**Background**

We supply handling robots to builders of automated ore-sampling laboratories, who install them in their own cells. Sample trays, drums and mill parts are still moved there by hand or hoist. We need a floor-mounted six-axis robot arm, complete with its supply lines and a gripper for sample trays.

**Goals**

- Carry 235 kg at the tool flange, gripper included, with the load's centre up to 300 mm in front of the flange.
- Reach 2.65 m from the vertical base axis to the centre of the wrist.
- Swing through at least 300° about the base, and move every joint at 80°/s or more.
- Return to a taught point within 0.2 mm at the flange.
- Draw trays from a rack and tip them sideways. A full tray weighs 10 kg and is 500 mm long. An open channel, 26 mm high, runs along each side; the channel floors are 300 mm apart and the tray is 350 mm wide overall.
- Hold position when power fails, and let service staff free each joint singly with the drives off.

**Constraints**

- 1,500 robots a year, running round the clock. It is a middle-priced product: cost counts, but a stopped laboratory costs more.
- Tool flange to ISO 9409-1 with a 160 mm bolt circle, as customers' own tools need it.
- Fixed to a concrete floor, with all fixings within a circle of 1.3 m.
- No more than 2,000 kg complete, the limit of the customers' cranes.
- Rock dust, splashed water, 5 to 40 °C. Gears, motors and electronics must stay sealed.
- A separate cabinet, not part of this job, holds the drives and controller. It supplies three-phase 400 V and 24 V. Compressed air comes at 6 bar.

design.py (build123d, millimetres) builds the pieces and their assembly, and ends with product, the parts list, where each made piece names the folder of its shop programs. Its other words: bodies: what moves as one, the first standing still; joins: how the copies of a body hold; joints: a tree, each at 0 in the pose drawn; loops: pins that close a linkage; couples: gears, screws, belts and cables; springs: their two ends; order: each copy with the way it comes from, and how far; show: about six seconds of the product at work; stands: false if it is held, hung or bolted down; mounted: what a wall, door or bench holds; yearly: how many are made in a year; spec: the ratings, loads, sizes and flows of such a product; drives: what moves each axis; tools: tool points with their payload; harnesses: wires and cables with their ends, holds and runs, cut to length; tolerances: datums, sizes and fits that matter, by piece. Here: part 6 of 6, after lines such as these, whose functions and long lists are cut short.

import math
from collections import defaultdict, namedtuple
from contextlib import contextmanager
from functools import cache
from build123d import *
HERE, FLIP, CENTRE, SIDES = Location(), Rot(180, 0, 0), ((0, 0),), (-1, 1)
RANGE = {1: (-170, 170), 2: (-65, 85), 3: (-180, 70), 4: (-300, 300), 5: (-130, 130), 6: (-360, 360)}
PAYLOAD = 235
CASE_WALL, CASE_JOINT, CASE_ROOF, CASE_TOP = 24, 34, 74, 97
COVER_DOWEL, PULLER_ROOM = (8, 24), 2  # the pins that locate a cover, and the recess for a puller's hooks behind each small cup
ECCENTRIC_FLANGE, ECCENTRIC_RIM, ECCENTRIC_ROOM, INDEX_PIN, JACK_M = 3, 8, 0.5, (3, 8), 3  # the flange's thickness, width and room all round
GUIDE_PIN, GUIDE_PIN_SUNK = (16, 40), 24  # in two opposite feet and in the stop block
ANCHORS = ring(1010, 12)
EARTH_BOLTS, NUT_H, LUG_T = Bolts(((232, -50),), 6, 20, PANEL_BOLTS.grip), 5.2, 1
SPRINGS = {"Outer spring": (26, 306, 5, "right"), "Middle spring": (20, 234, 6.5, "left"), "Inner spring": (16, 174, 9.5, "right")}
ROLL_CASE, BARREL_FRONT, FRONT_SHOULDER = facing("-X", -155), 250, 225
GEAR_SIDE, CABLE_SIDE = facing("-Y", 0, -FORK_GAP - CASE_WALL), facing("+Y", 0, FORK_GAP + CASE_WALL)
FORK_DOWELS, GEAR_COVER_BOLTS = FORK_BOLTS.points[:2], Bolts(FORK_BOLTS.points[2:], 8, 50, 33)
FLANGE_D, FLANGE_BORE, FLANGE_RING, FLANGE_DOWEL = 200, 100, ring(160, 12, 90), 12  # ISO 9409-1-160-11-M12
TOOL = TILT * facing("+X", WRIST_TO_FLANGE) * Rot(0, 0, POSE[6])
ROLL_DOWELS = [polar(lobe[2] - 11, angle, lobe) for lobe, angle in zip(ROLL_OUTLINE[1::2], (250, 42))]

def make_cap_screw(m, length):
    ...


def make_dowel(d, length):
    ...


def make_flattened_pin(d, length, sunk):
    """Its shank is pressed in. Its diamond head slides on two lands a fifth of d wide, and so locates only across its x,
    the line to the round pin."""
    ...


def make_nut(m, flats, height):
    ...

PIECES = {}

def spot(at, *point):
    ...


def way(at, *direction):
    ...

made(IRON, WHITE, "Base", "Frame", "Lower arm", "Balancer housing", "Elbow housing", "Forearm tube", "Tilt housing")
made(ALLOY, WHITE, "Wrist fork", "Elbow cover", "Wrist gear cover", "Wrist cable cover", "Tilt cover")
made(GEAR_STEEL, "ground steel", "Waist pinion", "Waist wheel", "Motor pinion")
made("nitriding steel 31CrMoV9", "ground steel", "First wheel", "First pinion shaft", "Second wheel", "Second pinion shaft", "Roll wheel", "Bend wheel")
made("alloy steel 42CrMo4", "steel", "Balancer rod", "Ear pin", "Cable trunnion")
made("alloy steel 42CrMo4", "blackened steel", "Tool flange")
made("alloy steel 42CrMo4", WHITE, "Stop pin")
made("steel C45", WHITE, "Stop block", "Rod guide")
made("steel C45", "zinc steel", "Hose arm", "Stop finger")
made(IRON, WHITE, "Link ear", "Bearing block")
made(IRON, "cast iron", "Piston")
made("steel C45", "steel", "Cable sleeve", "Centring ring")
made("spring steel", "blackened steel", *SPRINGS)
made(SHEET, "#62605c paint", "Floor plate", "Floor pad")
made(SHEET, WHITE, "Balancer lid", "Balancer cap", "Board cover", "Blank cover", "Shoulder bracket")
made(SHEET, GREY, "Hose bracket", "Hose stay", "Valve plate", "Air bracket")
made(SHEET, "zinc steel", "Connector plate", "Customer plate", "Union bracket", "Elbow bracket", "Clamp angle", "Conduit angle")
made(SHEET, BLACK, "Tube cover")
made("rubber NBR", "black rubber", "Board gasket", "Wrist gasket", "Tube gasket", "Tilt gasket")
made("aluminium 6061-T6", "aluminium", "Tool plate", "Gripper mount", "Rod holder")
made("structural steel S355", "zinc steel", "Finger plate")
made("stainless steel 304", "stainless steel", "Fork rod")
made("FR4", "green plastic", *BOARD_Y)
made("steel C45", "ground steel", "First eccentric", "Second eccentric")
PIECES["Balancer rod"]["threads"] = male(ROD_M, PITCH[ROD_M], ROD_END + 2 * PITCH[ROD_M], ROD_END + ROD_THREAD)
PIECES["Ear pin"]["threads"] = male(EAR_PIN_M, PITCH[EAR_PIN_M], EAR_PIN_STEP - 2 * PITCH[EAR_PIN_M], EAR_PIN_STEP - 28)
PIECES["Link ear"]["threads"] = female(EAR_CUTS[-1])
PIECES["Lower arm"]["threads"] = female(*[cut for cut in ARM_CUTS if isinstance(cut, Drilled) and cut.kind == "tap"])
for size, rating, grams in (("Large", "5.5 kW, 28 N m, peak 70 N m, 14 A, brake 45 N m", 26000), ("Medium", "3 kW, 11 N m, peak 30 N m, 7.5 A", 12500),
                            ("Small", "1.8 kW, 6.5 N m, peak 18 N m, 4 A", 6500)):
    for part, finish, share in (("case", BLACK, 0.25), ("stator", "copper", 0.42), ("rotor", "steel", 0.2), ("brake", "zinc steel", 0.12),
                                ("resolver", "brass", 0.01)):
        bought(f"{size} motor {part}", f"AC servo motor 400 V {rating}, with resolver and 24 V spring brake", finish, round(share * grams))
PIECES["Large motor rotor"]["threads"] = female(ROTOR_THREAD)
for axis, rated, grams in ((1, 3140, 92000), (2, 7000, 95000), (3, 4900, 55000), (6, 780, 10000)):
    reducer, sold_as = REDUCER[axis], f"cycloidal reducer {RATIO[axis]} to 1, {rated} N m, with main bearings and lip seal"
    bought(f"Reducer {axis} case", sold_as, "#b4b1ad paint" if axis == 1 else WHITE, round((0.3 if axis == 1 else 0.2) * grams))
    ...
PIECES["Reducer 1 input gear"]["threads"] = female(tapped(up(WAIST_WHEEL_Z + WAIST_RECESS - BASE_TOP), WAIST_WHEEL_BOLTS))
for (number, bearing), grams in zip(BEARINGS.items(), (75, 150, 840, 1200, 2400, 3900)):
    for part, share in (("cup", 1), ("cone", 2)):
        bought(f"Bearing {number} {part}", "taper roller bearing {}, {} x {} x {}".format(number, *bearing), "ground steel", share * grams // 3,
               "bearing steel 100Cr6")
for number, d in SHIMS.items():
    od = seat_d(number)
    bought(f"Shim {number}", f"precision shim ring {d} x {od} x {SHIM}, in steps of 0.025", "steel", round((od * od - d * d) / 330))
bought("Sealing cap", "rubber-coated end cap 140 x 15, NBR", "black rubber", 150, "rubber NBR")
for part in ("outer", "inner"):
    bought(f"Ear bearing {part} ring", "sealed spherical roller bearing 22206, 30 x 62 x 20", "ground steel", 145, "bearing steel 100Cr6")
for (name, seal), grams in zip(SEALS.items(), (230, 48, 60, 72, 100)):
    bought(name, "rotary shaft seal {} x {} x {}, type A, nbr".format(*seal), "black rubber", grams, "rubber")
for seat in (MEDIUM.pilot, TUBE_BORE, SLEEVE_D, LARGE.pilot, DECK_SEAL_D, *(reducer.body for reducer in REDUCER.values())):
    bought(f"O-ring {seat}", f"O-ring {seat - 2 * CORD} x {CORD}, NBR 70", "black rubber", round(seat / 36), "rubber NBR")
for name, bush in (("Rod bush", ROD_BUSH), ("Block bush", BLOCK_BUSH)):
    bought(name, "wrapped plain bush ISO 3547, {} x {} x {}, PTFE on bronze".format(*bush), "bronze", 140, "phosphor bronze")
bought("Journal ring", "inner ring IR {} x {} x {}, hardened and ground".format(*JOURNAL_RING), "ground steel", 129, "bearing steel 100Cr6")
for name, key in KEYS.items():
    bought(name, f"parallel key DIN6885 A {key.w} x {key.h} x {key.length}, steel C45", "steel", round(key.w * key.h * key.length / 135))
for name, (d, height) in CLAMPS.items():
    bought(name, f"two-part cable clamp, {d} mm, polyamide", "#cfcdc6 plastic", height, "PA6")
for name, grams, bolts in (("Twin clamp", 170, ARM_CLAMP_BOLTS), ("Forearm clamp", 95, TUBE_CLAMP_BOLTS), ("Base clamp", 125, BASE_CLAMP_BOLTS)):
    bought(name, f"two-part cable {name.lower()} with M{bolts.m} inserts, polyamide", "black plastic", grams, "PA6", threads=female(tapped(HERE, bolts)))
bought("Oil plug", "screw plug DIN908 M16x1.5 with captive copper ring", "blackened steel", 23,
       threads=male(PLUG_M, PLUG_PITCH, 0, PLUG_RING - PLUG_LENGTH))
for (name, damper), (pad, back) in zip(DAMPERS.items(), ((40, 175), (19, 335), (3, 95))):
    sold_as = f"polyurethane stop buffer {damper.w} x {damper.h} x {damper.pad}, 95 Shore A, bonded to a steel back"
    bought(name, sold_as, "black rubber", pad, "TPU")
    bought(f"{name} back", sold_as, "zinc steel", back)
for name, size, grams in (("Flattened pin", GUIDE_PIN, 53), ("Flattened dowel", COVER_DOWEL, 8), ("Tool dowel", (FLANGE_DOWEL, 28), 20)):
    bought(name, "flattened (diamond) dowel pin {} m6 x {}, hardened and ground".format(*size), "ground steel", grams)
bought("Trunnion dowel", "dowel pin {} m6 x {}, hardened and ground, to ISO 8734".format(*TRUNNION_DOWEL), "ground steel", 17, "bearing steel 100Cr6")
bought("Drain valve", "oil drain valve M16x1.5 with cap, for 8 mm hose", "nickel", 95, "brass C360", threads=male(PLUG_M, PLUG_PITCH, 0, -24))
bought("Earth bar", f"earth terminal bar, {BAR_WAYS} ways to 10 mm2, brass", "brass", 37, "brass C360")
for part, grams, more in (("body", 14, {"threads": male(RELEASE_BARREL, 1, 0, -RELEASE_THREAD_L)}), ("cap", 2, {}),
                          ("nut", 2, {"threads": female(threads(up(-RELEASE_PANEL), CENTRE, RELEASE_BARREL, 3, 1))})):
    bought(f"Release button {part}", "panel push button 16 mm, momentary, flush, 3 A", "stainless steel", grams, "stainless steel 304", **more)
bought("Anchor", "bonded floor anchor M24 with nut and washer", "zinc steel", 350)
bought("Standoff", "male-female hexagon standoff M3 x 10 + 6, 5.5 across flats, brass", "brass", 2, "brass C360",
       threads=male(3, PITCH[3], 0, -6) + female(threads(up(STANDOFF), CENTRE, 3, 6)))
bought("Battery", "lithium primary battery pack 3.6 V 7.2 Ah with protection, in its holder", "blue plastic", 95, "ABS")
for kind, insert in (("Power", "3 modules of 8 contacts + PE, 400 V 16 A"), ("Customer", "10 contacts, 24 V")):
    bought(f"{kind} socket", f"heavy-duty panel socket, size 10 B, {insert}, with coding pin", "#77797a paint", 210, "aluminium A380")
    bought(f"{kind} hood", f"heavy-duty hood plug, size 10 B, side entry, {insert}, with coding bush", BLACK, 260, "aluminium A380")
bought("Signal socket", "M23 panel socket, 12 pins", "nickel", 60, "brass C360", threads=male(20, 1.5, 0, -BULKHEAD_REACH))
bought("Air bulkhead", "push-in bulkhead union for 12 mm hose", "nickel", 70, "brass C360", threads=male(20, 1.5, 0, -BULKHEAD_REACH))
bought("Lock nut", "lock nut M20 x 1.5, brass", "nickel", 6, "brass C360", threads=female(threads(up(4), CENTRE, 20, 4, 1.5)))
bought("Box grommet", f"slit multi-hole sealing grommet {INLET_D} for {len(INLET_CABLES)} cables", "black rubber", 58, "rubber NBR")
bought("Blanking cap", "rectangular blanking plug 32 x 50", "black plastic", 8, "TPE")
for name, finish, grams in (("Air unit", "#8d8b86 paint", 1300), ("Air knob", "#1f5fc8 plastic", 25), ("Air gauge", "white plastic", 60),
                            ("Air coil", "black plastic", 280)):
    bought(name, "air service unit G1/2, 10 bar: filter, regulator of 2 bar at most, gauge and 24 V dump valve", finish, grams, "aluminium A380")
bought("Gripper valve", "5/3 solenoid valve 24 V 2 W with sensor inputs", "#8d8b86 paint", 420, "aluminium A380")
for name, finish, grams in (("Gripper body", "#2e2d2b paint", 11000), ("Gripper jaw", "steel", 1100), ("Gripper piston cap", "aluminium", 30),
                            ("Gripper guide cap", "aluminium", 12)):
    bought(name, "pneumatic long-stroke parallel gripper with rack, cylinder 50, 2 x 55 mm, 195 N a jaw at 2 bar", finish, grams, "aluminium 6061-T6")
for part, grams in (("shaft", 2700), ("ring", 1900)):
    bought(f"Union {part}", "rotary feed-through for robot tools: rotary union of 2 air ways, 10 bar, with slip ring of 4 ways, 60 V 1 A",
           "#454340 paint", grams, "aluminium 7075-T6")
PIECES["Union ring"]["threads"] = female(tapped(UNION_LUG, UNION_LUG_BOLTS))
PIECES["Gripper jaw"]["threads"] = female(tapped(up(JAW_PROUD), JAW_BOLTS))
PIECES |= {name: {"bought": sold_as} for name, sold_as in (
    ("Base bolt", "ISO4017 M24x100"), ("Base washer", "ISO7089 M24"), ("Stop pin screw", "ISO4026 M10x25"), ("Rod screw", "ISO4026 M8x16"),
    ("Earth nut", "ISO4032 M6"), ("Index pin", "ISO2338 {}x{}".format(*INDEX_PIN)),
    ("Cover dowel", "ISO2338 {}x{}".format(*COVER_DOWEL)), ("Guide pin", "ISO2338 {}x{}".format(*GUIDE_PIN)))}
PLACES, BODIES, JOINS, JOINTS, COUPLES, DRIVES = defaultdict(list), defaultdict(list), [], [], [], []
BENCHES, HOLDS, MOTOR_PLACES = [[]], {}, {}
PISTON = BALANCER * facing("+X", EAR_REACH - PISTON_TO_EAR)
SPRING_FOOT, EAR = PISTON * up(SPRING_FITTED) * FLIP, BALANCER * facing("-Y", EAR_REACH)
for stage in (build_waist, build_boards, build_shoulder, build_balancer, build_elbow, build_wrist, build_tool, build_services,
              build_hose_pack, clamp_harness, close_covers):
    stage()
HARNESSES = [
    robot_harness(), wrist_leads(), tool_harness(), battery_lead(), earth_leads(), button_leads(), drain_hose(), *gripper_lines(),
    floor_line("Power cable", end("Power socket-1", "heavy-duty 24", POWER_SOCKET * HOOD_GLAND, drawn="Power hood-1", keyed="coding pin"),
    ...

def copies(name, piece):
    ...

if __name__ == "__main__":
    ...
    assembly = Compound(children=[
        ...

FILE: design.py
        *copies("Tool dowel", make_flattened_pin(FLANGE_DOWEL, 28, 14)),  # Tool dowel
        *copies("Cover dowel", make_dowel(*COVER_DOWEL)),  # Cover dowel
        *copies("Index pin", make_dowel(*INDEX_PIN)),  # Index pin
        *copies("Guide pin", make_dowel(*GUIDE_PIN)),  # Guide pin
        *copies("Flattened pin", make_flattened_pin(*GUIDE_PIN, GUIDE_PIN_SUNK)),  # Flattened pin
        *copies("Flattened dowel", make_flattened_pin(*COVER_DOWEL, COVER_DOWEL[1] / 2)),  # Flattened dowel
        *copies("Earth nut", make_nut(6, 10, NUT_H)),  # Earth nut
        *copies("Screw M3x6", make_cap_screw(3, 6)),  # Screw M3x6
        *copies("Screw M4x10", make_cap_screw(4, 10)),  # Screw M4x10
        *copies("Screw M4x12", make_cap_screw(4, 12)),  # Screw M4x12
        *copies("Screw M5x10", make_cap_screw(5, 10)),  # Screw M5x10
        *copies("Screw M5x12", make_cap_screw(5, 12)),  # Screw M5x12
        *copies("Screw M5x25", make_cap_screw(5, 25)),  # Screw M5x25
        *copies("Screw M5x40", make_cap_screw(5, 40)),  # Screw M5x40
        *copies("Screw M6x12", make_cap_screw(6, 12)),  # Screw M6x12
        *copies("Screw M6x16", make_cap_screw(6, 16)),  # Screw M6x16
        *copies("Screw M6x20", make_cap_screw(6, 20)),  # Screw M6x20
        *copies("Screw M6x30", make_cap_screw(6, 30)),  # Screw M6x30
        *copies("Screw M6x40", make_cap_screw(6, 40)),  # Screw M6x40
        *copies("Screw M6x45", make_cap_screw(6, 45)),  # Screw M6x45
        *copies("Screw M6x60", make_cap_screw(6, 60)),  # Screw M6x60
        *copies("Screw M8x12", make_cap_screw(8, 12)),  # Screw M8x12
        *copies("Screw M8x16", make_cap_screw(8, 16)),  # Screw M8x16
        *copies("Screw M8x25", make_cap_screw(8, 25)),  # Screw M8x25
        *copies("Screw M8x30", make_cap_screw(8, 30)),  # Screw M8x30
        *copies("Screw M8x35", make_cap_screw(8, 35)),  # Screw M8x35
        *copies("Screw M8x40", make_cap_screw(8, 40)),  # Screw M8x40
        *copies("Screw M8x50", make_cap_screw(8, 50)),  # Screw M8x50
        *copies("Screw M8x100", make_cap_screw(8, 100)),  # Screw M8x100
        *copies("Screw M10x25", make_cap_screw(10, 25)),  # Screw M10x25
        *copies("Screw M10x30", make_cap_screw(10, 30)),  # Screw M10x30
        *copies("Screw M10x40", make_cap_screw(10, 40)),  # Screw M10x40
        *copies("Screw M10x60", make_cap_screw(10, 60)),  # Screw M10x60
        *copies("Screw M10x80", make_cap_screw(10, 80)),  # Screw M10x80
        *copies("Screw M10x130", make_cap_screw(10, 130)),  # Screw M10x130
        *copies("Screw M12x35", make_cap_screw(12, 35)),  # Screw M12x35
        *copies("Screw M12x40", make_cap_screw(12, 40)),  # Screw M12x40
        *copies("Screw M12x45", make_cap_screw(12, 45)),  # Screw M12x45
        *copies("Screw M12x50", make_cap_screw(12, 50)),  # Screw M12x50
        *copies("Screw M12x55", make_cap_screw(12, 55)),  # Screw M12x55
        *copies("Screw M12x70", make_cap_screw(12, 70)),  # Screw M12x70
        *copies("Screw M16x40", make_cap_screw(16, 40)),  # Screw M16x40
        *copies("Screw M16x60", make_cap_screw(16, 60)),  # Screw M16x60
        *copies("Screw M16x130", make_cap_screw(16, 130)),  # Screw M16x130
    ])


# The dowel holes bring each gear cover's bearing seats in line with those of its case.
TOLERANCES = {piece: {"features": [{"at": spot(at, *point, CASE_JOINT + depth), "size": "H7", "position": 0.04} for point in dowels]}
              for piece, at, dowels, depth in (("Elbow housing", ROLL_CASE, ROLL_DOWELS, -6), ("Elbow cover", HERE, ROLL_DOWELS, 6),
                                               ("Wrist fork", GEAR_SIDE, FORK_DOWELS, -6), ("Wrist gear cover", HERE, FORK_DOWELS, 6))}

product = {
    "name": "Six-axis industrial robot, 235 kg, 2.65 m",
    "yearly": 1500,
    "pieces": PIECES,
    "tolerances": TOLERANCES,
    "bodies": BODIES,
    "joins": JOINS,
    "joints": JOINTS,
    "couples": COUPLES,
    "drives": DRIVES,
    "loops": [{"between": ["rod", "lower arm"], "at": spot(EAR), "axis": way(EAR)}],
    "springs": [{"copy": f"{name}-1", "from": ["balancer", spot(SPRING_FOOT)], "to": ["rod", spot(PISTON)]} for name in SPRINGS],
    "tools": [{"on": "Tool flange-1", "at": spot(TOOL), "payload_kg": PAYLOAD}],
    "harnesses": HARNESSES,
    "order": BENCHES[0],
    "stands": False,
    "mounted": ["Floor plate-1", *[f"Anchor-{k + 1}" for k in range(len(ANCHORS))]],
    "show": [
        {"move": {"axis 2": 60, "axis 3": -35, "axis 5": 10, "axis 6": -32}, "seconds": 1.3},
        {"move": {"near jaw": 45, "far jaw": 45}, "seconds": 0.5},
        {"move": {"axis 2": 25, "axis 3": -20, "axis 5": -10}, "seconds": 0.9},
        {"move": {"axis 1": 100, "axis 2": 50, "axis 3": -70, "axis 5": -35}, "seconds": 1.4},
        {"move": {"axis 4": -90, "axis 6": -60}, "seconds": 1},
        {"move": {**{f"axis {axis}": 0 for axis in RANGE}, "near jaw": 0, "far jaw": 0}, "seconds": 1.5},
    ],
    "spec": {"grams": 1535000, "volts": 400, "mates": [["Tool flange-1", "PCD 160"]]},
}
